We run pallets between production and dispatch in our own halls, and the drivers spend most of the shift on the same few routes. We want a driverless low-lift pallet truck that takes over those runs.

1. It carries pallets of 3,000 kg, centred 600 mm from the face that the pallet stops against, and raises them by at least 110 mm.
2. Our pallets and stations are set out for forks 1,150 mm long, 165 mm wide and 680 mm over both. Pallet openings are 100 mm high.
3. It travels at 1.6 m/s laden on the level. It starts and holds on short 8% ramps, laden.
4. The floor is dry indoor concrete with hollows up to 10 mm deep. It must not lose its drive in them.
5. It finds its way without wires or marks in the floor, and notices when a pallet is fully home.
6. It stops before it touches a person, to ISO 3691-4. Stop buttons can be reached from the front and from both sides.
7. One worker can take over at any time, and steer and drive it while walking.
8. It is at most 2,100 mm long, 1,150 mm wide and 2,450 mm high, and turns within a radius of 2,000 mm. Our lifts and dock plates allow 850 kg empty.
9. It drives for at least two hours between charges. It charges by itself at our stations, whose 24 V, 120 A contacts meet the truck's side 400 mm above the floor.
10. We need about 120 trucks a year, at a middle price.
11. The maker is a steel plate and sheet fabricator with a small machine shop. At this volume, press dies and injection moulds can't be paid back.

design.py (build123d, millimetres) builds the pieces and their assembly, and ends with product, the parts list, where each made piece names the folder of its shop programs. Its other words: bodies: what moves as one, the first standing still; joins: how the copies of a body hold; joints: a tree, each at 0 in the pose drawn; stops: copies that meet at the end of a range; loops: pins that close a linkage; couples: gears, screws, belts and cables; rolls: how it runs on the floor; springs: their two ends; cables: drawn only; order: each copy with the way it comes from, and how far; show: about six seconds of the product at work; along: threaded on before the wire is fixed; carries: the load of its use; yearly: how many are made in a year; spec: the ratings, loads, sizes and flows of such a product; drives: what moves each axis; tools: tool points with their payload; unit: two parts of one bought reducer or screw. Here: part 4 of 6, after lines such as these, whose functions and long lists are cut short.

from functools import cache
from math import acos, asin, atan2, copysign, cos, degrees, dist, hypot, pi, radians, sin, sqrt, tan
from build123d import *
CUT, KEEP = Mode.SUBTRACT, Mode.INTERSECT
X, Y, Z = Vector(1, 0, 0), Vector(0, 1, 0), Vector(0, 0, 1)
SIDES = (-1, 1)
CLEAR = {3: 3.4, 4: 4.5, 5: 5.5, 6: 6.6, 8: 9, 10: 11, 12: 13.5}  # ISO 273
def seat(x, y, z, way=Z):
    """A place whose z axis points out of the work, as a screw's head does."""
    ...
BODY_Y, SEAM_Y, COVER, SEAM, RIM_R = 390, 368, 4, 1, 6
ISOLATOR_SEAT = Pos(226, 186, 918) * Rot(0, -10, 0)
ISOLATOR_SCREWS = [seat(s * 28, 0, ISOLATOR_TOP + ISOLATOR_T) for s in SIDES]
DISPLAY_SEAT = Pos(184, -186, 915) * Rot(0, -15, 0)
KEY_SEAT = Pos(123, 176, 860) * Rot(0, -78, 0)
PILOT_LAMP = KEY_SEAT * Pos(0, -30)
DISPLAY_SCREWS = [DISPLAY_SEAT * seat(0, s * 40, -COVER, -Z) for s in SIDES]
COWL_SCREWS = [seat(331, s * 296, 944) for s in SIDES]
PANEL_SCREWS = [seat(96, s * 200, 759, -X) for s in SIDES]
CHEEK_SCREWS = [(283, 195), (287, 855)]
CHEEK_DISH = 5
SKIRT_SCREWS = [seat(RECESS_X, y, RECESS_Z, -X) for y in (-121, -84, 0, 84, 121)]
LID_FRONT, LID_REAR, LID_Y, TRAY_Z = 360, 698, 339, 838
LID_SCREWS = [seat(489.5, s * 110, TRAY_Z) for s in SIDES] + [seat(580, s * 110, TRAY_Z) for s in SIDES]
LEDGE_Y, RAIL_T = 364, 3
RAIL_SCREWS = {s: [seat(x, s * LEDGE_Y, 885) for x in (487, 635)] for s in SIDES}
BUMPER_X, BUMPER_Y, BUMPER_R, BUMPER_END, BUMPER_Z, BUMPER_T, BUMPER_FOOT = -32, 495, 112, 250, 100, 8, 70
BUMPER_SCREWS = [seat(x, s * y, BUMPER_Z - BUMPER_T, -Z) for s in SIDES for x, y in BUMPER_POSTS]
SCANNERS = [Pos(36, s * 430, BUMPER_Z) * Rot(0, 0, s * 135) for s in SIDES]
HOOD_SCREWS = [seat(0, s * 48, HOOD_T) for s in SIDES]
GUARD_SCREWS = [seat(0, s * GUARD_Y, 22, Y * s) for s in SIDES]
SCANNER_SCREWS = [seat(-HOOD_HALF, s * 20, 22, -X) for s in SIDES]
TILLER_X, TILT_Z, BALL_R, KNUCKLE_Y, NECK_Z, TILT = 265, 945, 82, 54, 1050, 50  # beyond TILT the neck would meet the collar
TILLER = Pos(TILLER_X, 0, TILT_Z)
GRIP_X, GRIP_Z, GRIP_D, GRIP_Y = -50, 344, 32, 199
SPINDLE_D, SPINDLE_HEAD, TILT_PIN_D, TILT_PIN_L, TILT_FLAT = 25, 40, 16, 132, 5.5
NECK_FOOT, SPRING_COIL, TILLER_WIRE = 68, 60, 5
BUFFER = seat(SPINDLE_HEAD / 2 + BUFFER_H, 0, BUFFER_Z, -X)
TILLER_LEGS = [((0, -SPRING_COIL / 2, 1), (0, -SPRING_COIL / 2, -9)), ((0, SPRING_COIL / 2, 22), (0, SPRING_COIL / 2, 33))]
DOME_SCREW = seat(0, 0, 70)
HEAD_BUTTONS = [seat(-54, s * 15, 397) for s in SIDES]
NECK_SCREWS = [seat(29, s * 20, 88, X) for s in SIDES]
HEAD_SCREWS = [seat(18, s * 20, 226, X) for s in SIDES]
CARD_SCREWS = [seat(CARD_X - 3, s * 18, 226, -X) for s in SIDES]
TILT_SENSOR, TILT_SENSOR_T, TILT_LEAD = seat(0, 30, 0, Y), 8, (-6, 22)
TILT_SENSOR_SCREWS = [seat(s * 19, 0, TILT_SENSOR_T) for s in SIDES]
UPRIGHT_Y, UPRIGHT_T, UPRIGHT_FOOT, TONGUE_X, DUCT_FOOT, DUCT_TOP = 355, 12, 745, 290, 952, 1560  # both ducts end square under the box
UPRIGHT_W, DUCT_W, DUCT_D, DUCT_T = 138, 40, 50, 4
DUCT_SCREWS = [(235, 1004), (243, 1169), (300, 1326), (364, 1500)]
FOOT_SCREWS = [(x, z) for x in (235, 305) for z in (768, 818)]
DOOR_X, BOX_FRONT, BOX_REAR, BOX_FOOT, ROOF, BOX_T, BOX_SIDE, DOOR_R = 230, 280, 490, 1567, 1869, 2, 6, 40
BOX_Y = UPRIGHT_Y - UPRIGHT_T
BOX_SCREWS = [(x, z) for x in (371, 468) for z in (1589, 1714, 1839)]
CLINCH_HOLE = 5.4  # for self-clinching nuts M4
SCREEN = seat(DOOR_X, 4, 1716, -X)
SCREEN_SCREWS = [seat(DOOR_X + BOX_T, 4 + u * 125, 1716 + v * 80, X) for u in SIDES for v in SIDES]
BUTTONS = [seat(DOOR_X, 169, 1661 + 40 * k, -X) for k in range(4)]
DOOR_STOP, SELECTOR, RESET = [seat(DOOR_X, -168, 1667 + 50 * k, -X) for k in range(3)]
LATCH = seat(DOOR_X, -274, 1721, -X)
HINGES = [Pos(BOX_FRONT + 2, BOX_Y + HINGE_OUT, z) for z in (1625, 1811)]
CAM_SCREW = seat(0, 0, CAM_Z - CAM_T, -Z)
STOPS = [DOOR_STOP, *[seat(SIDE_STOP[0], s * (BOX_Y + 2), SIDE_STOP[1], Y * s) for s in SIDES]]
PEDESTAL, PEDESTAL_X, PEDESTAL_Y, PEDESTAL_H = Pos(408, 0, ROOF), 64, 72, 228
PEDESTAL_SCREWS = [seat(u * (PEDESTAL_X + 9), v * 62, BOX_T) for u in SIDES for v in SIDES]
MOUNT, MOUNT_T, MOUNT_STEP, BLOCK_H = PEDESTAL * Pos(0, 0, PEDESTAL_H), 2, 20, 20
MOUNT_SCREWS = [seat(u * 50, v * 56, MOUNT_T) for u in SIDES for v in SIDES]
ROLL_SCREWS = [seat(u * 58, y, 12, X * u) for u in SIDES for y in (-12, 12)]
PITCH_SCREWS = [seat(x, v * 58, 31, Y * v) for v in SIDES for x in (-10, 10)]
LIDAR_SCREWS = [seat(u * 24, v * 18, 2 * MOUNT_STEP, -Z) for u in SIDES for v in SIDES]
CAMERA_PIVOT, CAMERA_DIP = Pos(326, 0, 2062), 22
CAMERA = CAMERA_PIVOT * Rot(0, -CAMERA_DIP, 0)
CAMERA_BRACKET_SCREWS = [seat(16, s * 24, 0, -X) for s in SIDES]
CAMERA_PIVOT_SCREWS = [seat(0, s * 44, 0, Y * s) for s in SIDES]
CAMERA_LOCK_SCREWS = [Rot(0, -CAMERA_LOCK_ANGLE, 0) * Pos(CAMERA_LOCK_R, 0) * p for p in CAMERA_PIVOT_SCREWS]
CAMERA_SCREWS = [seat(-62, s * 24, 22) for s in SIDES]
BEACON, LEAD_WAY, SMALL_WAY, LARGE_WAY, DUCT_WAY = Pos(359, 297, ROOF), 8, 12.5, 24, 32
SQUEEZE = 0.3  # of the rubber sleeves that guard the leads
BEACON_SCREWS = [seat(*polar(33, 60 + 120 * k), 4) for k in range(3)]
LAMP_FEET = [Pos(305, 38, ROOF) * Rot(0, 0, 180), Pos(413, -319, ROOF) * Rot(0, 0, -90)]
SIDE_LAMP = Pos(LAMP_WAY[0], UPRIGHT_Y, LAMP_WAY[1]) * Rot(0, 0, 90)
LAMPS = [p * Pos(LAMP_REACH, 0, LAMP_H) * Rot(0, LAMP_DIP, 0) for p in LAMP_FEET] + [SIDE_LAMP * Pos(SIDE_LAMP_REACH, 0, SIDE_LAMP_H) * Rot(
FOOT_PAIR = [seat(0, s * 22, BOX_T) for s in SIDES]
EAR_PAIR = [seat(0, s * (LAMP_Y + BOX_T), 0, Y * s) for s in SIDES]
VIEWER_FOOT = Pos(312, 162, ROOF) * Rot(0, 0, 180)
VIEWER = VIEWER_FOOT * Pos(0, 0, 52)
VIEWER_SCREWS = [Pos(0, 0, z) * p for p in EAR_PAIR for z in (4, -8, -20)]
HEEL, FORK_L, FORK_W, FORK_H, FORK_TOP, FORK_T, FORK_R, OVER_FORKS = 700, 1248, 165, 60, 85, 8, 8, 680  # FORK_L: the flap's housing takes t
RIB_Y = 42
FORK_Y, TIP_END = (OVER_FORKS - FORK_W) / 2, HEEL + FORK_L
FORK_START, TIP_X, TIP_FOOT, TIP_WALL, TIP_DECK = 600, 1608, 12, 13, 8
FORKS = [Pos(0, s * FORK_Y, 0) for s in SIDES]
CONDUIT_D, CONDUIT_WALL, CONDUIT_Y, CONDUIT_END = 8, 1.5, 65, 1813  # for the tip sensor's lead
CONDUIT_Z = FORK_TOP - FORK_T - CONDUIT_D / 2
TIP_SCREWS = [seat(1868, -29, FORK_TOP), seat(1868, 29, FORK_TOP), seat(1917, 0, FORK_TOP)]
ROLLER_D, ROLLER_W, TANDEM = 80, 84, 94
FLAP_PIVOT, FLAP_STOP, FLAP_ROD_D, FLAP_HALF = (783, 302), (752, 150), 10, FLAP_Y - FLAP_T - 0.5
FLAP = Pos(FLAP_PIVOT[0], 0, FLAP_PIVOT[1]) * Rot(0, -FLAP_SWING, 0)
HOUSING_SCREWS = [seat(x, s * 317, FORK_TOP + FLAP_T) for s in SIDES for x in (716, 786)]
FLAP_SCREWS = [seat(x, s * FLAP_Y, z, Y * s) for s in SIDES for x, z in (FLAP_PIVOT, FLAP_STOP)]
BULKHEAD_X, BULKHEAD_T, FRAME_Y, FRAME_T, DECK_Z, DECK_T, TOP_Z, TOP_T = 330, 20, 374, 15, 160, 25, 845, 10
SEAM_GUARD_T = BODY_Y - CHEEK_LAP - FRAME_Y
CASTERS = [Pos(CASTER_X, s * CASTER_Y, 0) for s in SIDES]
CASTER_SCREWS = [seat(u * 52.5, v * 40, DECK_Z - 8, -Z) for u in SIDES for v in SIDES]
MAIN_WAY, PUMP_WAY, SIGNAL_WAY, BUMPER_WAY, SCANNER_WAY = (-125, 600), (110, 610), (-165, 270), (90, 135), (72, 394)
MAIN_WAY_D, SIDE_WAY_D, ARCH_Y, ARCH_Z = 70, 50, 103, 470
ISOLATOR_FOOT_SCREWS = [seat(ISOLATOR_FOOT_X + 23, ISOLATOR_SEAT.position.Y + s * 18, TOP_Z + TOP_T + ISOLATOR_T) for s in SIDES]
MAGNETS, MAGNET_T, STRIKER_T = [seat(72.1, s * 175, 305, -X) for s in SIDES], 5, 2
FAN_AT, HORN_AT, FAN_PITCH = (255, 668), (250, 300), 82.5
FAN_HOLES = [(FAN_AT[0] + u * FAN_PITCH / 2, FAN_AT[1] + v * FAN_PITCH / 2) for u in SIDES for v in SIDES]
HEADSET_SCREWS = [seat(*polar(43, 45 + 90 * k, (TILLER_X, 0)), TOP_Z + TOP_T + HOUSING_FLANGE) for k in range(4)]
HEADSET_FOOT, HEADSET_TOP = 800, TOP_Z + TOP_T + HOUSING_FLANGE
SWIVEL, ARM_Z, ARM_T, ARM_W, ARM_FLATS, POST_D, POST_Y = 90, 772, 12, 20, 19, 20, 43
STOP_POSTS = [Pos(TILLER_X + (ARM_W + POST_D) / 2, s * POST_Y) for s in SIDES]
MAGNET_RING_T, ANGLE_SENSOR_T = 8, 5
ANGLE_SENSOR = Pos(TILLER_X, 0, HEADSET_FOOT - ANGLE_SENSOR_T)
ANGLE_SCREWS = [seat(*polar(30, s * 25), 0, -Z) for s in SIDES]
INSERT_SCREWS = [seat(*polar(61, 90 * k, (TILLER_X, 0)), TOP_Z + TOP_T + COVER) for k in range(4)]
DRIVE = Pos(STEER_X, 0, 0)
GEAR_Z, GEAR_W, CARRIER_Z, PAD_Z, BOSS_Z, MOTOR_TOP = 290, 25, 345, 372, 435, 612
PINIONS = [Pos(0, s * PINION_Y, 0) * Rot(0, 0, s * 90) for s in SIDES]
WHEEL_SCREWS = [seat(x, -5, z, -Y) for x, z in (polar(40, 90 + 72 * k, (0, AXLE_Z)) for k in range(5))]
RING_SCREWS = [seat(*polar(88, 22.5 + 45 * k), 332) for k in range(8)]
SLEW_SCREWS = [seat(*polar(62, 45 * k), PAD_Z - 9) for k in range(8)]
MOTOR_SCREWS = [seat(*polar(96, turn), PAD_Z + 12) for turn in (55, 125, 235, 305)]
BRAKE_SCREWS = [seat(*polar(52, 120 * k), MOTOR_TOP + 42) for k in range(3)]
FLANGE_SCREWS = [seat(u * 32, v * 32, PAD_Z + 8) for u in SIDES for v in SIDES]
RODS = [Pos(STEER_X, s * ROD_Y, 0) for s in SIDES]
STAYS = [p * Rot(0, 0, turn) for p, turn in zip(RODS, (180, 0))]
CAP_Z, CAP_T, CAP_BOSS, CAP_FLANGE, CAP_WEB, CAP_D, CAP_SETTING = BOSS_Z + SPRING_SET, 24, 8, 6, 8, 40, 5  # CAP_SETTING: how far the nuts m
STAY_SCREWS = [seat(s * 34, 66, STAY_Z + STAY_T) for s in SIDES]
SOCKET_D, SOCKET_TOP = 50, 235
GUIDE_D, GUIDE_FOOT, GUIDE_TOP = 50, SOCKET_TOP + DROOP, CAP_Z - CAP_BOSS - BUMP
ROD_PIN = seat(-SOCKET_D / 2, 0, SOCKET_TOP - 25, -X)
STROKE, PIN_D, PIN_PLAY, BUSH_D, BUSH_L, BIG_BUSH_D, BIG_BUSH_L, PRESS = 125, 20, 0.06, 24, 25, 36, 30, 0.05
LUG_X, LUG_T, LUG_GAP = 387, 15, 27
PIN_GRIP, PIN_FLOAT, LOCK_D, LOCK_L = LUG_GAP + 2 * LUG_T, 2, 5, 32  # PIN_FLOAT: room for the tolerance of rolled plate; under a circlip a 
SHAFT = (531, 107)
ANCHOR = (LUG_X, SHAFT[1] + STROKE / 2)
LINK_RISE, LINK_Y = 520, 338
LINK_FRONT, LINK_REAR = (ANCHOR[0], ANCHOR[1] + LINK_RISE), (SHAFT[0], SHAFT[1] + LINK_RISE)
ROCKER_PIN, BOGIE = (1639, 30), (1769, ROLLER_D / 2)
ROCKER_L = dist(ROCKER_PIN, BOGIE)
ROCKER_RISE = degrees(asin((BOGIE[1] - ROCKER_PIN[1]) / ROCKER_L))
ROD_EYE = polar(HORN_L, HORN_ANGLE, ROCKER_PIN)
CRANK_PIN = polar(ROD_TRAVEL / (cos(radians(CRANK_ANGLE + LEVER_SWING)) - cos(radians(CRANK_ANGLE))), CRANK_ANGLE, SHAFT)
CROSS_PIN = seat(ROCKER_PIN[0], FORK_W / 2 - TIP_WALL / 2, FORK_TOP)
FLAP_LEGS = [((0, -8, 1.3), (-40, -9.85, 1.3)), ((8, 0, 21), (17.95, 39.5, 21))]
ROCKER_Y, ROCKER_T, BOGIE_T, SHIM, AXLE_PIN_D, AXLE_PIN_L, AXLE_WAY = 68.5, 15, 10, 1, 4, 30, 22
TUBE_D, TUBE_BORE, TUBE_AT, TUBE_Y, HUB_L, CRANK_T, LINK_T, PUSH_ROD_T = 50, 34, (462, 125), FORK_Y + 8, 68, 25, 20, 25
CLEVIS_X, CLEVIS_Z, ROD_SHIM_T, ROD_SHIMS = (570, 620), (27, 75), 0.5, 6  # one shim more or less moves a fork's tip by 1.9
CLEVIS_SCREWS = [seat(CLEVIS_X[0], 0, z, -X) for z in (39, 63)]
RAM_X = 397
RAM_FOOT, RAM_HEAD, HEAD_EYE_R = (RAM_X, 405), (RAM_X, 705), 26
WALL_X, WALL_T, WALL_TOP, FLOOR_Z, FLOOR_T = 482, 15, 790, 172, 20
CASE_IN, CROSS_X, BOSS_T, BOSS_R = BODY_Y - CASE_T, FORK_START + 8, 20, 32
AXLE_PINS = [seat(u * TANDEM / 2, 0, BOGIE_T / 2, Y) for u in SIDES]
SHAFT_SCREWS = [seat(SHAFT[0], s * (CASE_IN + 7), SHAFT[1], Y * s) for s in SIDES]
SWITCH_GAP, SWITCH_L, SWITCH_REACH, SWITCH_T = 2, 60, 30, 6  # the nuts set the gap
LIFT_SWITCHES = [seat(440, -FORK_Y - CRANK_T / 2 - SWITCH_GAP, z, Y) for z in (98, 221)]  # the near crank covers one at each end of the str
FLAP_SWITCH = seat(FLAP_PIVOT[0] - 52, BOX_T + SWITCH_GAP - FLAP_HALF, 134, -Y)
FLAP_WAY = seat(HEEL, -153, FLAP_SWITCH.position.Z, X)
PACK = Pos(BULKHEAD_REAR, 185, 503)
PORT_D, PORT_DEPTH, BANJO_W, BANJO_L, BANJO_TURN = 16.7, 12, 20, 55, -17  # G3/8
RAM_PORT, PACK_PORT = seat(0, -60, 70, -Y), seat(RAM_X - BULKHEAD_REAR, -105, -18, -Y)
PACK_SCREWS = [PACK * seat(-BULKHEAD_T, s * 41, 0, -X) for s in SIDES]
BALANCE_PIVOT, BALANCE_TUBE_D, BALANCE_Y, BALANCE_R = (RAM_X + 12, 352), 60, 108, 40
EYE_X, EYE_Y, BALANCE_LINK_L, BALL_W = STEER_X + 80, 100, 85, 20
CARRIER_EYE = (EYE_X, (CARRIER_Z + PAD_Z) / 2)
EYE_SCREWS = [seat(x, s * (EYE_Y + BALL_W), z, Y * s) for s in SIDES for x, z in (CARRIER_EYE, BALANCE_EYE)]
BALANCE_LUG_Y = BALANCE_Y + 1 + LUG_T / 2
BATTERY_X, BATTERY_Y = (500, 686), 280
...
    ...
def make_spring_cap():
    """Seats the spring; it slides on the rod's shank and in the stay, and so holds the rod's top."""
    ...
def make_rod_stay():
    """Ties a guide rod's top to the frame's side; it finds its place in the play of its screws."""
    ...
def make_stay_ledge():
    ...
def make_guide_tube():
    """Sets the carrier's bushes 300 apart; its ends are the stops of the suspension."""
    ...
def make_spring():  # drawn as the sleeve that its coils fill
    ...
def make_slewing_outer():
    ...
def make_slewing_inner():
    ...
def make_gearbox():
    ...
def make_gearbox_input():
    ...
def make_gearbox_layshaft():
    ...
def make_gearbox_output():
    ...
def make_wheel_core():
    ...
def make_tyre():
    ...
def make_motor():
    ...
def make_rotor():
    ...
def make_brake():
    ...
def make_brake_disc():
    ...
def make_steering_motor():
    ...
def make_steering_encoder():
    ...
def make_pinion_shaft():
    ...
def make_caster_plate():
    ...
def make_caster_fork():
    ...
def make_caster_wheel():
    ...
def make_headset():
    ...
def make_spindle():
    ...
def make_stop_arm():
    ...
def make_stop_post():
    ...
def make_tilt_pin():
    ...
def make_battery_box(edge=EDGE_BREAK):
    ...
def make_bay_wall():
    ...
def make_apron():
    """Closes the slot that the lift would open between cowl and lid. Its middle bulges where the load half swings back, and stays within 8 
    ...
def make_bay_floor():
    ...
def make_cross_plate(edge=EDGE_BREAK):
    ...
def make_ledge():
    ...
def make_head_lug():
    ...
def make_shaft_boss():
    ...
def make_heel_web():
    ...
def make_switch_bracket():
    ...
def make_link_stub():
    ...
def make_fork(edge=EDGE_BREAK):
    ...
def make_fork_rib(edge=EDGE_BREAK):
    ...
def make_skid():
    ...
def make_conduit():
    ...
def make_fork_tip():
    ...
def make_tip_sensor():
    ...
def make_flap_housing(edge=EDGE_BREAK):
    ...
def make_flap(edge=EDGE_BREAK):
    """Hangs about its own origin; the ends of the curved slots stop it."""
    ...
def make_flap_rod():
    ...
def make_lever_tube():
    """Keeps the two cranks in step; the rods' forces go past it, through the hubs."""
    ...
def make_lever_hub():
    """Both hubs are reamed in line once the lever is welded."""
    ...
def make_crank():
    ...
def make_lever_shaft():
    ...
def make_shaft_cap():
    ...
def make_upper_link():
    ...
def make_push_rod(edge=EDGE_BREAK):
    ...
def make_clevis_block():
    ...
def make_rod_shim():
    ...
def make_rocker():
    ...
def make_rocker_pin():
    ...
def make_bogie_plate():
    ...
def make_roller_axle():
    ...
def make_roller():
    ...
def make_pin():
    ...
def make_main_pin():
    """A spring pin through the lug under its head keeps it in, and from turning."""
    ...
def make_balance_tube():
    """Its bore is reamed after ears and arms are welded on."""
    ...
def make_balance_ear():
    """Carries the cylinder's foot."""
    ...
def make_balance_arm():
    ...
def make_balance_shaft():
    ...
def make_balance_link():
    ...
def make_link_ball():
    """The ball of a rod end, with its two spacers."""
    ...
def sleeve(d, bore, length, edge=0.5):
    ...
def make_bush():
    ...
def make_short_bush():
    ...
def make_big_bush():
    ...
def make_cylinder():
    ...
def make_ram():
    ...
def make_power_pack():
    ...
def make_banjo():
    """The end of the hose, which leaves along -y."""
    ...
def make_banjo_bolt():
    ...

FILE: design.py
# ---------------------------------------------------------------- electrics
def make_battery():
    with BuildPart() as part:
        plan_view(rect(*BATTERY_X, -BATTERY_Y, BATTERY_Y, 8), FLOOR_Z + FLOOR_T, WALL_TOP)
        bosses([seat(*p, WALL_TOP) for p in (PLUS_POST, MINUS_POST, (570, 235), (610, 235))], 24, 24)
        drilled(module_screws("Fuse"), 5, BASE_T + 10)
        drilled(spread(CLAMPS, [CLAMP_TOP_SCREW]), 8, 22)
        drilled(spread([PLUG], PLUG_SCREWS), 6, 40)
        drilled(LID_SCREWS[2:], 6, TRAY_Z - WALL_TOP + 14)
    return finished(part)


def make_battery_clamp():
    with BuildPart() as part:
        side_view(folded([(-56, 0), (0, 0), (0, 40)], 4), -32, 32)
        drilled([*CLAMP_WALL_SCREWS, CLAMP_TOP_SCREW], CLEAR[8], 4)
    return finished(part)


def make_battery_plug():
    with BuildPart() as part:
        plan_view(rect(-40, 40, -27, 27, 3), 0, 25)
        drilled(PLUG_SCREWS, CLEAR[6], 25)
    return finished(part)


def make_loop_clamp():  # its two halves are drawn as one
    with BuildPart() as part:
        side_view(rect(-28, 28, 0, LOOP_CLAMP_T, 3) - faces(disc(s * POLE_Y, LOOP_CLAMP_T / 2, 12) for s in SIDES), -15, 15)
        drilled([LOOP_CLAMP_SCREW], CLEAR[6], LOOP_CLAMP_T)
    return finished(part)


def make_lead_clamp():  # its two halves are drawn as one
    with BuildPart() as part:
        side_view(rect(-20, 20, 0, LEAD_CLAMP_T, 2) - faces(disc(u, LEAD_CLAMP_T / 2, 4) for u in LEAD_BORES), -8, 8)
        drilled([LEAD_CLAMP_SCREW], CLEAR[6], LEAD_CLAMP_T)
    return finished(part)


def make_gantry_plug():  # socket and plug are drawn mated
    with BuildPart() as part:
        plan_view(shape(*oblong(68, 50, 5)), 0, GANTRY_PLUG_T)
        drilled(GANTRY_PLUG_SCREWS, 5, FRAME_T + 12)
    return finished(part)


def module_holes(name):
    _, w, h, _ = MODULES[name]
    return [seat(u * (w / 2 - 8), v * (h / 2 - 7), BASE_T) for u in SIDES for v in SIDES]


def module_screws(name):
    return spread([MODULES[name][0]], module_holes(name))


def module(name, studs=0, fins=0, plug=0):
    """A bought unit on a flanged base."""
    _, w, h, depth = MODULES[name]
    with BuildPart() as part:
        plan_view(shape(*oblong(w, h, 4)), 0, BASE_T)
        plan_view(shape(*oblong(w - 4, h - 28, 6)), BASE_T, depth - 10)
        if studs:
            bosses([seat((w - 10) * ((k + 0.5) / studs - 0.5), h / 2 - 28, depth - 10) for k in range(studs)], 16, 10)
        if fins:
            plan_view(faces(Pos((w - 20) * (k / (fins - 1) - 0.5), 0) * rect(-1.5, 1.5, 36 - h / 2, h / 2 - 18) for k in range(fins)), depth - 10, depth)
        if plug:
            plan_view(rect(-plug / 2, plug / 2, 18 - h / 2, 32 - h / 2, 2), depth - 10, depth)
        drilled(module_holes(name), CLEAR[5], BASE_T)
    return finished(part)


def make_traction_controller():
    return module("Traction controller", studs=5, plug=70)


def make_steering_controller():
    return module("Steering controller", studs=5, plug=50)


def make_converter():
    return module("Converter", fins=8, plug=40)


def make_contactor():
    return module(CONTACTORS[0], studs=2, plug=30)


def make_fuse():
    return module("Fuse", studs=2)


def make_branch_fuse():
    return module("Key fuse", studs=2)


def make_computer():
    return module("Computer", fins=22, plug=150)


def make_slope_sensor():
    return module("Slope sensor", plug=20)


def make_charging_contacts():
    with BuildPart() as part:
        add(module("Charging contacts"))
        plan_view(faces(rect(-62, 62, *sorted((s * 6, s * 26)), 3) for s in SIDES), 8, 12)
    return finished(part)


def make_controller_plate():
    with BuildPart() as part:
        end_view(rect(-322, 322, 655, TOP_Z - 5, 6), PLATE_X, BULKHEAD_X)
        drilled(PLATE_SCREWS, CLEAR[8], PLATE_T)
        drilled([p for name in ON_THE_PLATE for p in module_screws(name)], 5, BASE_T + PLATE_T)
    return finished(part)


def make_gear_plate():
    with BuildPart() as part:
        end_view(rect(-300, 300, BOX_FOOT + 12, ROOF - 12, 5), GEAR_PLATE_X, GEAR_PLATE_X + GEAR_PLATE_T)
        drilled(GEAR_PLATE_SCREWS, CLEAR[4], GEAR_PLATE_T)
        drilled(module_screws("Computer") + module_screws("Slope sensor"), 5, BASE_T + GEAR_PLATE_T)
        drilled(DIN_SCREWS, 4, 10)
        drilled([BOARD * Pos(*p) for p in BOARD_HOLES], 3, 20)
    return finished(part)


def make_din_rail():  # EN 60715 TH35-7.5
    with BuildPart() as part:
        path = [(7.5, -17.5), (7.5, -12.5), (1, -12.5), (1, 12.5), (7.5, 12.5), (7.5, 17.5)]
        side_view(strip([(GEAR_PLATE_X - u, DIN_Z + v) for u, v in path[::-1]], 1), *DIN_Y)
        drilled(DIN_SCREWS, CLEAR[4], 1)
    return finished(part)


def din_unit(name, ports):
    y, width, depth = DIN_UNITS[name]
    back, front = GEAR_PLATE_X - 4, GEAR_PLATE_X - depth
    with BuildPart() as part:
        side_view(shape((back, DIN_Z - 48), (back, DIN_Z + 48), (front + 14, DIN_Z + 48), (front, DIN_Z + 30), (front, DIN_Z - 30), (front + 14, DIN_Z - 48)), y - width / 2, y + width / 2)
        side_view(rect(back - 3.5, back - 2.5, DIN_Z - 17.5, DIN_Z + 17.5) + rect(back - 3, back, DIN_Z - 15.5, DIN_Z + 15.5), *DIN_Y, CUT)
        end_view(faces(Pos(y + width * ((k + 0.5) / ports - 0.5), DIN_Z + v * 14) * rect(-4, 4, -7, 7) for k in range(ports) for v in SIDES), front, front + 8, CUT)
    return finished(part)


def make_safety_controller():
    return din_unit("Safety controller", 6)


def make_ethernet_switch():
    return din_unit("Ethernet switch", 3)


def make_radio():
    return din_unit("Radio", 1)


def make_terminals():
    return din_unit("Terminals", 6)


def make_interface_board():
    with BuildPart() as part:
        plan_view(shape(*oblong(BOARD_W, BOARD_H, 0)), 0, BOARD_T)
        plan_view(faces(disc(*p, 3.2) for p in BOARD_HOLES), 0, BOARD_T, CUT)
    return finished(part)


def make_fan():  # frame, guard and rotor are drawn as one
    with BuildPart() as part:
        plan_view(shape(*oblong(92, 92, 5)), 0, 25)
        plan_view(faces(arc_slot((0, 0), 30, 25 + 90 * k, 65 + 90 * k, 20) for k in range(4)), 0, 25, CUT)
        plan_view(faces(disc(x - FAN_AT[0], z - FAN_AT[1], CLEAR[4]) for x, z in FAN_HOLES), 0, 25, CUT)
    return finished(part)


def make_horn():
    with BuildPart() as part:
        turned((0, -10), (3, -10), (3, 0), (18, 0), (20, 14), (44, 18), (44, 24), (30, 30), (0, 30))
    return finished(part)


def make_proximity_switch():
    with BuildPart() as part:
        turned(*tube(12, 0, -SWITCH_L, 0))
    return finished(part)


def make_angle_sensor():
    with BuildPart() as part:
        plan_view(rect(18, 36, -19, 19, 3), 0, ANGLE_SENSOR_T)
        plan_view(rect(18, 24, -7, 7, 1), -10, 0)
        drilled(ANGLE_SCREWS, CLEAR[5], ANGLE_SENSOR_T)
    return finished(part)


def make_ring_magnet():
    """Its hub is keyed on the spindle's flats, between their shoulder and the stop arm."""
    h = ARM_FLATS / 2 + 0.05
    with BuildPart() as part:
        plan_view(disc(0, 0, 34), 0, MAGNET_RING_T)
        plan_view(disc(0, 0, SPINDLE_D + 0.1) & rect(-h, h, -SPINDLE_D, SPINDLE_D), 0, MAGNET_RING_T, CUT)
    return finished(part)


# ---------------------------------------------------------------- standard parts
HEADS = {"ISO4762": {3: (5.5, 3), 4: (7, 4), 5: (8.5, 5), 6: (10, 6), 8: (13, 8), 10: (16, 10), 12: (18, 12)}, "ISO7380": {4: (7.6, 2.2), 5: (9.5, 2.75), 6: (10.5, 3.3), 8: (14, 4.4)}}

WASHERS = {5: (5.3, 10, 1), 6: (6.4, 12, 1.6), 8: (8.4, 16, 1.6)}  # ISO 7089


def thread_of(kind):
    return [float(v) for v in kind.split()[1].lstrip("M").split("x")]


@cache
def make_screw(kind):
    (d, length), standard = thread_of(kind), kind.split()[0]
    r, tip = d / 2, min(0.12 * d, 0.6)
    if standard == "ISO10642":
        head = [(r, -0.62 * d), (1.12 * d, 0), (0, 0)]
    else:
        across, high = HEADS[standard][d]
        rim = [(across / 2, 0.9 * high), (0.45 * across, high)] if standard == "ISO4762" else [(across / 2, 0.15 * high), (0.45 * across, 0.4 * high), (0.22 * across, high)]
        head = [(r, 0), (across / 2, 0), *rim, (0, high)]
    with BuildPart() as part:
        turned((0, -length), (r - tip, -length), (r, tip - length), *head)
        plan_view(hexagon(0.62 * d), head[-1][1] - 0.4 * d, head[-1][1], CUT)
    return finished(part)


@cache
def make_nut(d, flats, high):
    with BuildPart() as part:
        plan_view(hexagon(flats), 0, high)
        drilled([Pos(0, 0, high)], d, high)
    return finished(part)


@cache
def make_spacer(d, length):
    """A hexagon stand-off, stud down and thread up."""
    with BuildPart() as part:
        plan_view(hexagon({3: 5.5, 6: 10}[d]), 0, length)
        bosses([Pos()], d, 0, -SPACER_STUD[d])
        drilled([Pos(0, 0, length)], d, min(2.5 * d, length - 2))
    return finished(part)


@cache
def make_washer(d):
    bore, outside, t = WASHERS[d]
    with BuildPart() as part:
        turned(*tube(outside, bore, 0, t, 0))
    return finished(part)


def make_clinch_nut():
    with BuildPart() as part:
        turned((2, -0.9), (CLINCH_HOLE / 2, -0.9), (CLINCH_HOLE / 2, 0), (3.95, 0), (3.95, 2), (2, 2))
    return finished(part)


def make_grommet(hole):
    with BuildPart() as part:
        turned((0.32 * hole, -4), (hole / 2, -4), (hole / 2, 0), (hole / 2 + 2.5, 0), (hole / 2 + 2, 1.5), (0.32 * hole, 1.5))
    return finished(part)


def wall_bush(hole):
    return sleeve(hole + SQUEEZE, hole - 8, BULKHEAD_T + 4, 0)


def spring_pin(d, length):  # ISO 8752, about its middle
    with BuildPart() as part:
        turned(*tube(d, 0.6 * d, -length / 2, length / 2, 0))
    return finished(part)


@cache
def make_circlip(groove, outer):  # DIN 471
    with BuildPart() as part:
        plan_view(disc(0, 0, outer) - disc(0, 0, groove) - rect(0, outer, -2, 2), 0, 1.2)
    return finished(part)


def torsion_spring(coil, wire, length, *legs):
    """Straight legs from point to point; the close coils about z are drawn as a sleeve."""
    with BuildPart() as part:
        turned(*tube(coil + wire, coil - wire, 0, length, 0))
        for a, b in legs:
            add(Solid.make_cylinder(0.48 * wire, dist(a, b), Plane(a, z_dir=Vector(b) - Vector(a))))
    return finished(part)


def make_tiller_spring():
    return torsion_spring(SPRING_COIL, TILLER_WIRE, 22.5, *TILLER_LEGS)


def make_flap_spring():
    return torsion_spring(16, 2.5, 22.5, *FLAP_LEGS)


# ---------------------------------------------------------------- where the copies stand; near (-y) comes before far
def lying(x, y, z, way=1):
    """A place whose z axis runs across the truck."""
    return seat(x, y, z, Y * way)


def across(y, x=0, z=0):
    return [Pos(x, s * y, z) for s in SIDES]


def behind(places, depth):
    return [p * Pos(0, 0, -depth) for p in places]


TURNED_OVER = Rot(180, 0, 0)
ROCKERS = [f * Pos(ROCKER_PIN[0], 0, ROCKER_PIN[1]) * Rot(0, -ROCKER_RISE, 0) for f in FORKS]
BOGIES = [f * Pos(BOGIE[0], 0, BOGIE[1]) for f in FORKS]
BOGIE_PLATES = spread(BOGIES, [lying(0, s * (ROLLER_W / 2 + SHIM), 0, s) for s in SIDES])
ROLLERS = spread(BOGIES, [lying(u * TANDEM / 2, 0, 0) for u in SIDES])
ROLLER_BEARINGS = spread(ROLLERS, [TURNED_OVER * Pos(0, 0, ROLLER_W / 2 - 14), Pos(0, 0, ROLLER_W / 2 - 14)])
HEADSET_BEARINGS = [Pos(TILLER_X, 0, z) for z in (HEADSET_FOOT, HEADSET_TOP - 12)]
RAM = Pos(RAM_FOOT[0], 0, RAM_FOOT[1])
GRIP = TILLER * Pos(GRIP_X, 0, GRIP_Z)
MAIN_PINS = [*[lying(ANCHOR[0], s * (FORK_Y + PIN_GRIP / 2), ANCHOR[1], s) for s in SIDES],
             *[lying(LINK_FRONT[0], s * (LINK_Y - PIN_GRIP / 2), LINK_FRONT[1], -s) for s in SIDES],
             lying(RAM_X, -PIN_GRIP / 2, RAM_FOOT[1], -1) * Rot(0, 0, 90), lying(RAM_X, -PIN_GRIP / 2, RAM_HEAD[1], -1)]
LOCK_PINS = [seat(*(p * Pos(0, 0, -LUG_T / 2)).position, way) for p, way in zip(MAIN_PINS, (-Z, -Z, Z, Z, X, Z))]
BALANCE = lying(BALANCE_PIVOT[0], 0, BALANCE_PIVOT[1])
BALANCE_PIN = seat(BALANCE_PIVOT[0], -BALANCE_LUG_Y, BALANCE_PIVOT[1])
PINS = [*[lying(CRANK_PIN[0], s * (FORK_Y - PIN_GRIP / 2), CRANK_PIN[1], -s) for s in SIDES],
        *[lying(ROD_EYE[0], s * (FORK_Y + PIN_GRIP / 2), ROD_EYE[1], s) for s in SIDES]]
HUBS = [f * lying(SHAFT[0], 0, SHAFT[1]) for f in FORKS]
BUSHES = [lying(x, s * y - BUSH_L / 2, z) for (x, z), y in ((ANCHOR, FORK_Y), (CRANK_PIN, FORK_Y), (ROD_EYE, FORK_Y), (LINK_FRONT, LINK_Y), (LINK_REAR, LINK_Y)) for s in SIDES]
SHORT_BUSHES = spread(ROCKERS, [lying(x, s * (ROCKER_Y - ROCKER_T), 0, s) for x in (0, ROCKER_L) for s in SIDES])
BIG_BUSHES = [*spread(RODS, [Pos(0, 0, GUIDE_FOOT), Pos(0, 0, GUIDE_TOP - BIG_BUSH_L)]),
              *[p * turn * Pos(0, 0, end - BIG_BUSH_L) for p, end in (*zip(HUBS, [HUB_L / 2] * 2), (BALANCE, BALANCE_Y)) for turn in (TURNED_OVER, Pos())]]
SHAFT_BOSSES = [*across(CASE_IN - BOSS_T / 2), *spread(FORKS, across((HUB_L + 1 + BOSS_T) / 2))]
WALL_BUSHES = [seat(BULKHEAD_X - 2, *way, X) for way in (MAIN_WAY, PUMP_WAY, SIGNAL_WAY)]
LUGS = [Pos(x, y + s * (LUG_GAP + LUG_T) / 2, z) for (x, z), y in ((ANCHOR, -FORK_Y), (ANCHOR, FORK_Y), (LINK_FRONT, -LINK_Y), (LINK_FRONT, LINK_Y)) for s in SIDES]
STUBS = [lying(LINK_REAR[0], 0, LINK_REAR[1], s) for s in SIDES]
CLIPS = [*behind(PINS, PIN_GRIP + PIN_FLOAT + 1.25), *[p * Pos(0, 0, LINK_Y - BUSH_L / 2 - 1.45) for p in STUBS]]
PANEL_NUTS = [*behind([*BUTTONS, RESET, SELECTOR, DOOR_STOP, LATCH], BOX_T + 5), *behind(STOPS[1:], BOX_SIDE + 7), *behind([KEY_SEAT], COVER + 5)]
CHEEK_SEATS = [lying(x, s * (BODY_Y - CHEEK_DISH), z, s) for x, z in CHEEK_SCREWS for s in SIDES]
CHEEK_GAPS = [BODY_Y - CHEEK_DISH - COVER - y for y in (BOX_Y, UPRIGHT_Y)]
COWL_GAP, LID_GAP = round(COWL_SCREWS[0].position.Z - COVER - TOP_Z - TOP_T), TRAY_Z - COVER - WALL_TOP
FAN = lying(FAN_AT[0], -BOX_Y, FAN_AT[1], -1)
FLAP_SPRING = lying(FLAP_PIVOT[0], -10, FLAP_PIVOT[1])
TILLER_SPRINGS = [TILLER * lying(0, s * 31, 0, s) for s in SIDES]
PORTS = [p * Rot(0, 0, BANJO_TURN) for p in (RAM * RAM_PORT, PACK * PACK_PORT)]
SWITCHES = [*LIFT_SWITCHES, FLAP_SWITCH]
SWITCH_NUTS = spread(SWITCHES, [Pos(0, 0, -SWITCH_REACH), seat(0, 0, -SWITCH_REACH - SWITCH_T, -Z)])
UNDER_TWO_SHEETS = [seat(0, 0, -2 * BOX_T, -Z)]

CLINCH_NUTS = {
    "Box shell": [seat(p.position.X, p.position.Y, ROOF - BOX_T, -Z) for p in roof_holes()],
    "Pedestal": spread(spread([MOUNT], MOUNT_SCREWS) + spread([CAMERA_PIVOT], CAMERA_BRACKET_SCREWS), UNDER_TWO_SHEETS),
    "Camera bracket": spread(spread([CAMERA_PIVOT], CAMERA_PIVOT_SCREWS + CAMERA_LOCK_SCREWS), UNDER_TWO_SHEETS),
    "Mount middle": spread(spread([MOUNT], ROLL_SCREWS + PITCH_SCREWS), UNDER_TWO_SHEETS)}

GROMMETS = [*spread([*LAMP_FEET, VIEWER_FOOT], [seat(0, 0, -BOX_T, -Z)]), CAMERA_PIVOT * seat(20, 0, 0, X), FLAP_WAY]
LARGE_GROMMETS = [*[MOUNT * seat(0, 0, z, -Z) for z in (-BOX_T, MOUNT_STEP + 1, 2 * MOUNT_STEP)], *across(SCANNER_WAY[1], SCANNER_WAY[0], BUMPER_Z)]
COVER_SEATS = {  # screws that bear on plastic have washers
    "skirt": (8, SKIRT_SCREWS), "tiller cover": (5, INSERT_SCREWS), "cowl": (6, COWL_SCREWS), "front panel": (6, PANEL_SCREWS), "cheeks": (6, CHEEK_SEATS),
    "lid": (6, LID_SCREWS), "lid rails": (6, RAIL_SCREWS[-1] + RAIL_SCREWS[1])}


def washer_places(d):
    return [p for size, places in COVER_SEATS.values() if size == d for p in places]


def on_washers(what):
    d, places = COVER_SEATS[what]
    return behind(places, -WASHERS[d][2])


FIXINGS = {  # what the screws hold: their kind and their places; all that go into steel or aluminium are set with medium-strength thread locker
    "casters": ("ISO4762 M8x25", spread(CASTERS, CASTER_SCREWS)),
    "wheel": ("ISO4762 M12x30", spread([DRIVE], WHEEL_SCREWS)),
    "ring gear": ("ISO4762 M8x55", spread([DRIVE], RING_SCREWS)),
    "slewing ring": ("ISO4762 M8x35", spread([DRIVE], SLEW_SCREWS)),
    "motor": ("ISO4762 M8x35", spread([DRIVE], MOTOR_SCREWS)),
    "brake": ("ISO4762 M6x55", spread([DRIVE], BRAKE_SCREWS)),
    "servo and encoder": ("ISO4762 M6x20", spread(spread([DRIVE], PINIONS), FLANGE_SCREWS)),
    "pinions": ("ISO4762 M8x20", spread(spread([DRIVE], PINIONS), [seat(0, 0, GEAR_Z - 3, -Z)])),
    "rod stays": ("ISO4762 M12x30", spread(STAYS, STAY_SCREWS)),
    "balance links": ("ISO4762 M12x35", EYE_SCREWS),
    "power pack": ("ISO4762 M10x35", PACK_SCREWS),
    "controller plate": ("ISO4762 M8x20", PLATE_SCREWS),
    "controllers": ("ISO4762 M5x10", [p for name in ON_THE_PLATE for p in module_screws(name)]),
    "fan": ("ISO4762 M4x35", [lying(x, -BOX_Y - 25, z, -1) for x, z in FAN_HOLES]),
    "gantry plugs": ("ISO4762 M5x25", spread(GANTRY_PLUGS, GANTRY_PLUG_SCREWS)),
    "loop clamps": ("ISO4762 M6x35", spread(LOOP_CLAMPS, [LOOP_CLAMP_SCREW])),
    "lead clamps": ("ISO4762 M6x25", spread(LEAD_CLAMPS, [LEAD_CLAMP_SCREW])),
    "isolator": ("ISO7380 M5x12", spread([ISOLATOR_SEAT], ISOLATOR_SCREWS)),
    "isolator bracket": ("ISO7380 M6x12", ISOLATOR_FOOT_SCREWS),
    "headset": ("ISO4762 M6x20", HEADSET_SCREWS),
    "angle sensor": ("ISO4762 M5x12", spread([ANGLE_SENSOR], ANGLE_SCREWS)),
    "clevises": ("ISO4762 M12x80", spread(FORKS, CLEVIS_SCREWS)),
    "shaft caps": ("ISO10642 M8x20", SHAFT_SCREWS),
    "tip sensors": ("ISO10642 M4x16", spread(FORKS, TIP_SCREWS)),
    "clamps to box": ("ISO4762 M8x12", spread(CLAMPS, CLAMP_WALL_SCREWS)),
    "clamps to battery": ("ISO4762 M8x20", spread(CLAMPS, [CLAMP_TOP_SCREW])),
    "plug": ("ISO4762 M6x35", spread([PLUG], PLUG_SCREWS)),
    "fuse": ("ISO4762 M5x12", module_screws("Fuse")),
    "charging contacts": ("ISO4762 M5x12", module_screws("Charging contacts")),
    "flap rods": ("ISO7380 M5x12", FLAP_SCREWS),
    "flap housing": ("ISO7380 M6x10", HOUSING_SCREWS),
    "skirt": ("ISO7380 M8x16", on_washers("skirt")),
    "bumper": ("ISO4762 M10x85", BUMPER_SCREWS),
    "scanners": ("ISO7380 M4x10", spread(SCANNERS, SCANNER_SCREWS)),
    "scanner guards": ("ISO7380 M4x10", spread(SCANNERS, GUARD_SCREWS)),
    "scanner hoods": ("ISO7380 M5x12", spread(SCANNERS, HOOD_SCREWS)),
    "ducts": ("ISO10642 M4x16", [lying(x, s * UPRIGHT_Y, z, s) for s in SIDES for x, z in DUCT_SCREWS]),
    "uprights": ("ISO4762 M12x25", [lying(x, s * UPRIGHT_Y, z, s) for s in SIDES for x, z in FOOT_SCREWS]),
    "box": ("ISO10642 M6x20", [lying(x, s * UPRIGHT_Y, z, s) for s in SIDES for x, z in BOX_SCREWS]),
    "gear plate": ("ISO7380 M4x12", GEAR_PLATE_SCREWS),
    "computer": ("ISO4762 M5x12", module_screws("Computer")),
    "slope sensor": ("ISO4762 M5x12", module_screws("Slope sensor")),
    "DIN rail": ("ISO7380 M4x6", DIN_SCREWS),
    "board": ("ISO4762 M3x6", [BOARD * Pos(*p, BOARD_T) for p in BOARD_HOLES]),
    "screen": ("ISO7380 M4x6", SCREEN_SCREWS),
    "latch cam": ("ISO4762 M5x10", [LATCH * CAM_SCREW]),
    "pedestal": ("ISO7380 M4x8", spread([PEDESTAL], PEDESTAL_SCREWS)),
    "roof brackets": ("ISO7380 M4x8", spread([*LAMP_FEET, VIEWER_FOOT], FOOT_PAIR)),
    "beacon": ("ISO7380 M4x10", spread([BEACON], BEACON_SCREWS)),
    "side lamp bracket": ("ISO7380 M6x12", [SIDE_LAMP * seat(BOX_T, 0, s * 10, X) for s in SIDES]),
    "lamps": ("ISO7380 M5x12", spread(LAMPS, EAR_PAIR)),
    "viewer": ("ISO7380 M5x12", spread([VIEWER], VIEWER_SCREWS)),
    "mount": ("ISO7380 M4x8", spread([MOUNT], MOUNT_SCREWS)),
    "roll": ("ISO7380 M4x8", spread([MOUNT], ROLL_SCREWS)),
    "pitch": ("ISO7380 M4x8", spread([MOUNT], PITCH_SCREWS)),
    "lidar": ("ISO4762 M3x25", spread([MOUNT], LIDAR_SCREWS)),
    "camera bracket": ("ISO7380 M4x8", spread([CAMERA_PIVOT], CAMERA_BRACKET_SCREWS)),
    "camera hood": ("ISO7380 M4x8", spread([CAMERA_PIVOT], CAMERA_PIVOT_SCREWS + CAMERA_LOCK_SCREWS)),
    "camera": ("ISO7380 M4x10", spread([CAMERA], CAMERA_SCREWS)),
    "display": ("ISO7380 M4x10", DISPLAY_SCREWS),
    "cowl": ("ISO7380 M6x12", on_washers("cowl")),
    "tiller cover": ("ISO7380 M5x12", on_washers("tiller cover")),
    "domes": ("ISO7380 M6x12", [TILLER * lying(0, 0, 0, s) * DOME_SCREW for s in SIDES]),
    "neck": ("ISO4762 M5x16", spread([TILLER], NECK_SCREWS)),
    "head": ("ISO4762 M5x16", spread([TILLER], HEAD_SCREWS)),
    "tiller card": ("ISO10642 M3x8", spread([TILLER], CARD_SCREWS)),
    "tilt sensor": ("ISO4762 M3x16", spread([TILLER * TILT_SENSOR], TILT_SENSOR_SCREWS)),
    "front panel": ("ISO7380 M6x12", on_washers("front panel")),
    "cheeks": ("ISO7380 M6x12", on_washers("cheeks")),
    "lid": ("ISO7380 M6x12", on_washers("lid")),
    "lid rails": ("ISO7380 M6x12", on_washers("lid rails")),
}
SCREW_NAMES = {"ISO4762": "Cap screw", "ISO7380": "Button screw", "ISO10642": "Countersunk screw"}


def screw_name(kind):
    return f"{SCREW_NAMES[kind.split()[0]]} {kind.split()[1]}"


def screws(kind):
    return [p * make_screw(kind) for its, places in FIXINGS.values() if its == kind for p in places]


def placed(piece, places):
    return [p * piece for p in places]


if __name__ == "__main__":
    assembly = Compound(children=[
        make_bulkhead(),  # Bulkhead-1
        *placed(make_frame_side(), [Pos(0, -BOX_Y), Pos(0, BOX_Y - FRAME_T)]),  # Frame side
        *placed(make_deck(), [Pos(0, 0, DECK_Z + DECK_T / 2) * turn for turn in (TURNED_OVER, Pos())]),  # Deck
        make_front_bar(),  # Front bar-1
        make_top_plate(),  # Top plate-1
        *placed(make_panel_bracket(), [Pos(0, 0, PANEL_SCREWS[0].position.Z) * turn for turn in (TURNED_OVER, Pos())]),  # Panel bracket
        *placed(make_magnet_post(), across(MAGNETS[1].position.Y)),  # Magnet post
        *placed(make_stop_post(), STOP_POSTS),  # Stop post
        *placed(make_guide_pedestal(), RODS),  # Guide pedestal
        *placed(make_stay_ledge(), STAYS),  # Stay ledge
        *placed(make_seam_guard(), across(FRAME_Y + SEAM_GUARD_T / 2)),  # Seam guard
        *placed(make_pivot_lug(), LUGS),  # Pivot lug
        *placed(make_balance_lug(), across(BALANCE_LUG_Y)),  # Balance lug
        make_switch_plate(),  # Switch plate-1
        *placed(make_caster_plate(), CASTERS),  # Caster plate
        *placed(make_caster_fork(), CASTERS),  # Caster fork
        *placed(make_caster_wheel(), CASTERS),  # Caster wheel
        DRIVE * make_carrier(),  # Carrier-1
        DRIVE * make_centring_ring(),  # Centring ring-1
        *placed(make_guide_tube(), RODS),  # Guide tube
        *placed(make_guide_rod(), RODS),  # Guide rod
        *placed(sleeve(8, 5, SOCKET_D, 0), behind(spread(RODS, [ROD_PIN]), SOCKET_D)),  # Rod pin
        *placed(make_spring(), [p * Pos(0, 0, BOSS_Z) for p in RODS]),  # Spring
        *placed(make_spring_cap(), RODS),  # Spring cap
        *placed(make_rod_stay(), STAYS),  # Rod stay
        *placed(make_nut(20, 30, 18), [p * Pos(0, 0, CAP_Z + CAP_T) for p in RODS]),  # Nut M20
        *placed(make_nut(20, 30, 10), [p * Pos(0, 0, CAP_Z + CAP_T + 18) for p in RODS]),  # Locknut M20
        DRIVE * make_slewing_outer(),  # Slewing outer-1
        DRIVE * make_slewing_inner(),  # Slewing inner-1
        DRIVE * make_ring_gear(),  # Ring gear-1
        *placed(make_pinion(), spread([DRIVE], PINIONS)),  # Pinion
        *placed(sleeve(30, CLEAR[8], 3, 0), spread(spread([DRIVE], PINIONS), [Pos(0, 0, GEAR_Z - 3)])),  # End washer
        DRIVE * make_gearbox(),  # Gearbox-1
        DRIVE * make_gearbox_input(),  # Gearbox input-1
        DRIVE * make_gearbox_layshaft(),  # Gearbox layshaft-1
        DRIVE * make_gearbox_output(),  # Gearbox output-1
        DRIVE * make_wheel_core(),  # Wheel core-1
        DRIVE * make_tyre(),  # Tyre-1
        DRIVE * make_motor(),  # Motor-1
        DRIVE * make_rotor(),  # Rotor-1
        DRIVE * make_brake(),  # Brake-1
        DRIVE * make_brake_disc(),  # Brake disc-1
        DRIVE * PINIONS[1] * make_steering_motor(),  # Steering motor-1
        DRIVE * PINIONS[1] * make_pinion_shaft(),  # Steering shaft-1
        DRIVE * PINIONS[0] * make_steering_encoder(),  # Steering encoder-1
        DRIVE * PINIONS[0] * make_pinion_shaft(),  # Encoder shaft-1
        make_battery_box(),  # Battery box-1
        make_bay_wall(),  # Bay wall-1
        make_apron(),  # Apron-1
        make_bay_floor(),  # Bay floor-1
        make_cross_plate(),  # Cross plate-1
        *placed(make_ledge(), across(LEDGE_Y)),  # Ledge
        *placed(make_head_lug(), across((LUG_GAP + LUG_T) / 2)),  # Head lug
        *placed(make_shaft_boss(), SHAFT_BOSSES),  # Shaft boss
        *placed(make_heel_web(), spread(FORKS, across(RIB_Y))),  # Heel web
        make_switch_bracket(),  # Switch bracket-1
        *placed(make_link_stub(), STUBS),  # Link stub
        *placed(make_fork(), FORKS),  # Fork
        *placed(make_fork_rib(), spread(FORKS, across(RIB_Y))),  # Fork rib
        *placed(make_skid(), spread(FORKS, across((FORK_W - FORK_T) / 2))),  # Skid
        *placed(make_fork_tip(), FORKS),  # Fork tip
        *placed(make_conduit(), [seat(FORK_START, s * (FORK_Y - CONDUIT_Y), CONDUIT_Z, X) for s in SIDES]),  # Conduit
        *placed(make_tip_sensor(), FORKS),  # Tip sensor
        lying(TUBE_AT[0], 0, TUBE_AT[1]) * make_lever_tube(),  # Lever tube-1
        *placed(make_lever_hub(), HUBS),  # Lever hub
        *placed(make_crank(), FORKS),  # Crank
        lying(SHAFT[0], 0, SHAFT[1]) * make_lever_shaft(),  # Lever shaft-1
        *placed(make_shaft_cap(), SHAFT_SCREWS),  # Shaft cap
        *placed(make_upper_link(), across(LINK_Y)),  # Upper link
        *placed(make_push_rod(), FORKS),  # Push rod
        *placed(make_clevis_block(), FORKS),  # Clevis block
        *placed(make_rod_shim(), spread(FORKS, [Pos(k * ROD_SHIM_T, 0) for k in range(ROD_SHIMS)])),  # Rod shim
        *placed(make_rocker(), ROCKERS),  # Rocker
        *placed(make_rocker_pin(), [f * lying(ROCKER_PIN[0], 0, ROCKER_PIN[1]) for f in FORKS]),  # Rocker pin
        *placed(sleeve(5, 3, 70, 0), behind(spread(FORKS, [CROSS_PIN]), 72)),  # Cross pin
        *placed(make_bogie_plate(), BOGIE_PLATES),  # Bogie plate
        *placed(make_roller_axle(), ROLLERS),  # Roller axle
        *placed(spring_pin(AXLE_PIN_D, AXLE_PIN_L), spread(BOGIE_PLATES, AXLE_PINS)),  # Axle pin
        *placed(make_roller(), ROLLERS),  # Roller
        *placed(sleeve(28.6, 20, 14, 0), ROLLER_BEARINGS),  # Roller bearing inner
        *placed(sleeve(47, 28.8, 14, 0.3), ROLLER_BEARINGS),  # Roller bearing outer
        *placed(sleeve(28, 20.1, SHIM, 0), behind(ROLLER_BEARINGS, -14)),  # Shim
        *placed(make_pin(), PINS),  # Pin
        *placed(sleeve(28, 20.1, PIN_FLOAT, 0), behind(PINS, PIN_GRIP + PIN_FLOAT)),  # Pin shim
        *placed(make_main_pin(), MAIN_PINS),  # Main pin
        *placed(spring_pin(LOCK_D, LOCK_L), LOCK_PINS),  # Lock pin
        *placed(make_circlip(19, 25), CLIPS),  # Circlip 20
        *placed(make_bush(), BUSHES),  # Bush
        *placed(make_short_bush(), SHORT_BUSHES),  # Short bush
        *placed(make_big_bush(), BIG_BUSHES),  # Big bush
        BALANCE * make_balance_tube(),  # Balance tube-1
        *placed(make_balance_ear(), across((LUG_GAP + LUG_T) / 2)),  # Balance ear
        *placed(make_balance_arm(), across(EYE_Y - LUG_T / 2)),  # Balance arm
        BALANCE * make_balance_shaft(),  # Balance shaft-1
        BALANCE_PIN * spring_pin(LOCK_D, 50),  # Balance pin-1
        *placed(make_balance_link(), across(EYE_Y + BALL_W / 2, *CARRIER_EYE)),  # Balance link
        *placed(make_link_ball(), behind(EYE_SCREWS, BALL_W / 2)),  # Link ball
        RAM * make_cylinder(),  # Cylinder-1
        RAM * make_ram(),  # Ram-1
        PACK * make_power_pack(),  # Power pack-1
        *placed(make_banjo(), PORTS),  # Banjo
        *placed(make_banjo_bolt(), PORTS),  # Banjo bolt
        *placed(make_proximity_switch(), SWITCHES),  # Proximity switch
        *placed(make_nut(12, 18, 6), SWITCH_NUTS),  # Switch nut
        make_battery(),  # Battery-1
        *placed(make_battery_clamp(), CLAMPS),  # Battery clamp
        PLUG * make_battery_plug(),  # Battery plug-1
        CHARGER * make_charging_contacts(),  # Charging contacts-1
        make_flap_housing(),  # Flap housing-1
        FLAP * make_flap(),  # Flap-1
        *placed(make_flap_rod(), [lying(x, 0, z) for x, z in (FLAP_PIVOT, FLAP_STOP)]),  # Flap rod
        FLAP_SPRING * make_flap_spring(),  # Flap spring-1
        make_controller_plate(),  # Controller plate-1
        MODULES["Traction controller"][0] * make_traction_controller(),  # Traction controller-1
        MODULES["Steering controller"][0] * make_steering_controller(),  # Steering controller-1
        MODULES["Converter"][0] * make_converter(),  # Converter-1
        *placed(make_contactor(), [MODULES[name][0] for name in CONTACTORS]),  # Contactor
        MODULES["Fuse"][0] * make_fuse(),  # Fuse-1
        MODULES["Key fuse"][0] * make_branch_fuse(),  # Key fuse-1
        MODULES["Steering fuse"][0] * make_branch_fuse(),  # Steering fuse-1
        *placed(make_gantry_plug(), GANTRY_PLUGS),  # Gantry plug
        *placed(make_loop_clamp(), LOOP_CLAMPS),  # Loop clamp
        *placed(make_lead_clamp(), LEAD_CLAMPS),  # Lead clamp

        WALL_BUSHES[0] * wall_bush(MAIN_WAY_D),  # Large wall bush-1
        *placed(wall_bush(SIDE_WAY_D), WALL_BUSHES[1:]),  # Wall bush
        FAN * make_fan(),  # Fan-1
        lying(HORN_AT[0], BOX_Y, HORN_AT[1]) * make_horn(),  # Horn-1
        make_headset(),  # Headset-1
        *placed(sleeve(32, 25, 12, 0), HEADSET_BEARINGS),  # Headset bearing inner
        *placed(sleeve(47, 32.2, 12, 0.3), HEADSET_BEARINGS),  # Headset bearing outer
        TILLER * make_spindle(),  # Spindle-1
        *placed(make_circlip(23.9, 30), [Pos(TILLER_X, 0, z - 1.25) for z in (HEADSET_FOOT, ARM_Z)]),  # Circlip 25
        Pos(TILLER_X, 0, ARM_Z) * make_stop_arm(),  # Stop arm-1
        Pos(TILLER_X, 0, ARM_Z + ARM_T) * make_ring_magnet(),  # Ring magnet-1
        ANGLE_SENSOR * make_angle_sensor(),  # Angle sensor-1
        TILLER * lying(0, 0, 0) * make_tilt_pin(),  # Tilt pin-1
        TILLER * make_knuckle(),  # Knuckle-1
        TILLER * BUFFER * make_tiller_buffer(),  # Tiller buffer-1
        TILLER * TILT_SENSOR * make_tilt_sensor(),  # Tilt sensor-1
        TILLER * TILT_SENSOR * make_tilt_sensor_hub(),  # Tilt sensor hub-1
        TILLER_SPRINGS[0] * make_tiller_spring(),  # Near tiller spring-1
        TILLER_SPRINGS[1] * make_tiller_spring(),  # Far tiller spring-1
        *placed(make_dome(), [TILLER * lying(0, 0, 0, s) for s in SIDES]),  # Dome
        TILLER * make_yoke(),  # Yoke-1
        TILLER * make_tiller_head(),  # Tiller head-1
        TILLER * make_tiller_card(),  # Tiller card-1
        GRIP * lying(0, 0, 0) * make_grip(),  # Grip-1
        GRIP * make_near_throttle(),  # Near throttle-1
        GRIP * make_far_throttle(),  # Far throttle-1
        TILLER * make_belly_switch(),  # Belly switch-1
        *placed(make_head_button(), spread([TILLER], HEAD_BUTTONS)),  # Head button
        make_skirt(),  # Skirt-1
        make_front_panel(),  # Front panel-1
        make_cowl(),  # Cowl-1
        make_tiller_cover(),  # Tiller cover-1
        make_near_cheek(),  # Near cheek-1
        make_far_cheek(),  # Far cheek-1
        make_lid(),  # Lid-1
        make_near_rail(),  # Near rail-1
        make_far_rail(),  # Far rail-1
        *placed(sleeve(20, 0, MAGNET_T, 0.2), MAGNETS),  # Magnet
        *placed(sleeve(22, 0, STRIKER_T, 0), behind(MAGNETS, -MAGNET_T)),  # Striker
        *placed(make_spacer(6, COWL_GAP), behind(COWL_SCREWS, COVER + COWL_GAP)),  # Cowl spacer
        *placed(make_spacer(6, CHEEK_GAPS[0]), behind(CHEEK_SEATS[:2], COVER + CHEEK_GAPS[0])),  # Long spacer
        *placed(make_spacer(6, CHEEK_GAPS[1]), behind(CHEEK_SEATS[2:], COVER + CHEEK_GAPS[1])),  # Short spacer
        *placed(make_spacer(6, LID_GAP), behind(LID_SCREWS, COVER + LID_GAP)),  # Lid spacer
        ISOLATOR_SEAT * make_isolator(),  # Isolator-1
        ISOLATOR_SEAT * make_isolator_knob(),  # Isolator knob-1
        make_isolator_bracket(),  # Isolator bracket-1
        KEY_SEAT * make_key_switch(),  # Key switch-1
        PILOT_LAMP * make_pilot_lamp(),  # Pilot lamp-1
        PILOT_LAMP * Pos(0, 0, -COVER - 6) * make_nut(12, 18, 6),  # Lamp nut-1
        DISPLAY_SEAT * make_display(),  # Display-1
        make_bumper_plate(),  # Bumper plate-1
        make_bumper_rim(),  # Bumper rim-1
        *placed(make_bumper_post(), behind(BUMPER_SCREWS, BUMPER_T + DECK_Z - BUMPER_Z)),  # Bumper post
        make_safety_edge(),  # Safety edge-1
        *placed(make_scanner_hood(), SCANNERS),  # Scanner hood
        *placed(make_scanner_guard(), SCANNERS),  # Scanner guard
        *placed(make_scanner(), SCANNERS),  # Scanner
        make_near_upright(),  # Near upright-1
        make_far_upright(),  # Far upright-1
        *placed(make_duct(), across(BOX_Y - DUCT_D / 2)),  # Duct
        make_box_shell(),  # Box shell-1
        Pos(0, -BOX_Y) * make_latch_side(),  # Latch side-1
        Pos(0, BOX_Y - BOX_SIDE) * make_hinge_side(),  # Hinge side-1
        make_keeper(),  # Keeper-1
        make_door(),  # Door-1
        *placed(make_door_cap(), [Pos(0, 0, BOX_FOOT), Pos(0, 0, ROOF - BOX_T)]),  # Door cap
        *placed(make_hinge_pin(), HINGES),  # Hinge pin
        *placed(make_hinge_socket(), HINGES),  # Hinge socket
        LATCH * make_latch(),  # Latch-1
        LATCH * make_latch_handle(),  # Latch handle-1
        LATCH * make_latch_cam(),  # Latch cam-1
        SCREEN * make_screen(),  # Screen-1
        SCREEN * make_screen_glass(),  # Screen glass-1
        *placed(make_button(), BUTTONS),  # Button
        RESET * make_reset_button(),  # Reset button-1
        SELECTOR * make_selector(),  # Selector-1
        *placed(make_stop_button(), STOPS),  # Stop button
        *placed(make_stop_ring(), STOPS[1:]),  # Stop ring
        *placed(make_panel_nut(), PANEL_NUTS),  # Panel nut
        *placed(sleeve(STANDOFF_D, 4, 10, 0), [seat(BOX_REAR, p.position.Y, p.position.Z, -X) for p in GEAR_PLATE_SCREWS]),  # Standoff
        make_gear_plate(),  # Gear plate-1
        MODULES["Computer"][0] * make_computer(),  # Computer-1
        MODULES["Slope sensor"][0] * make_slope_sensor(),  # Slope sensor-1
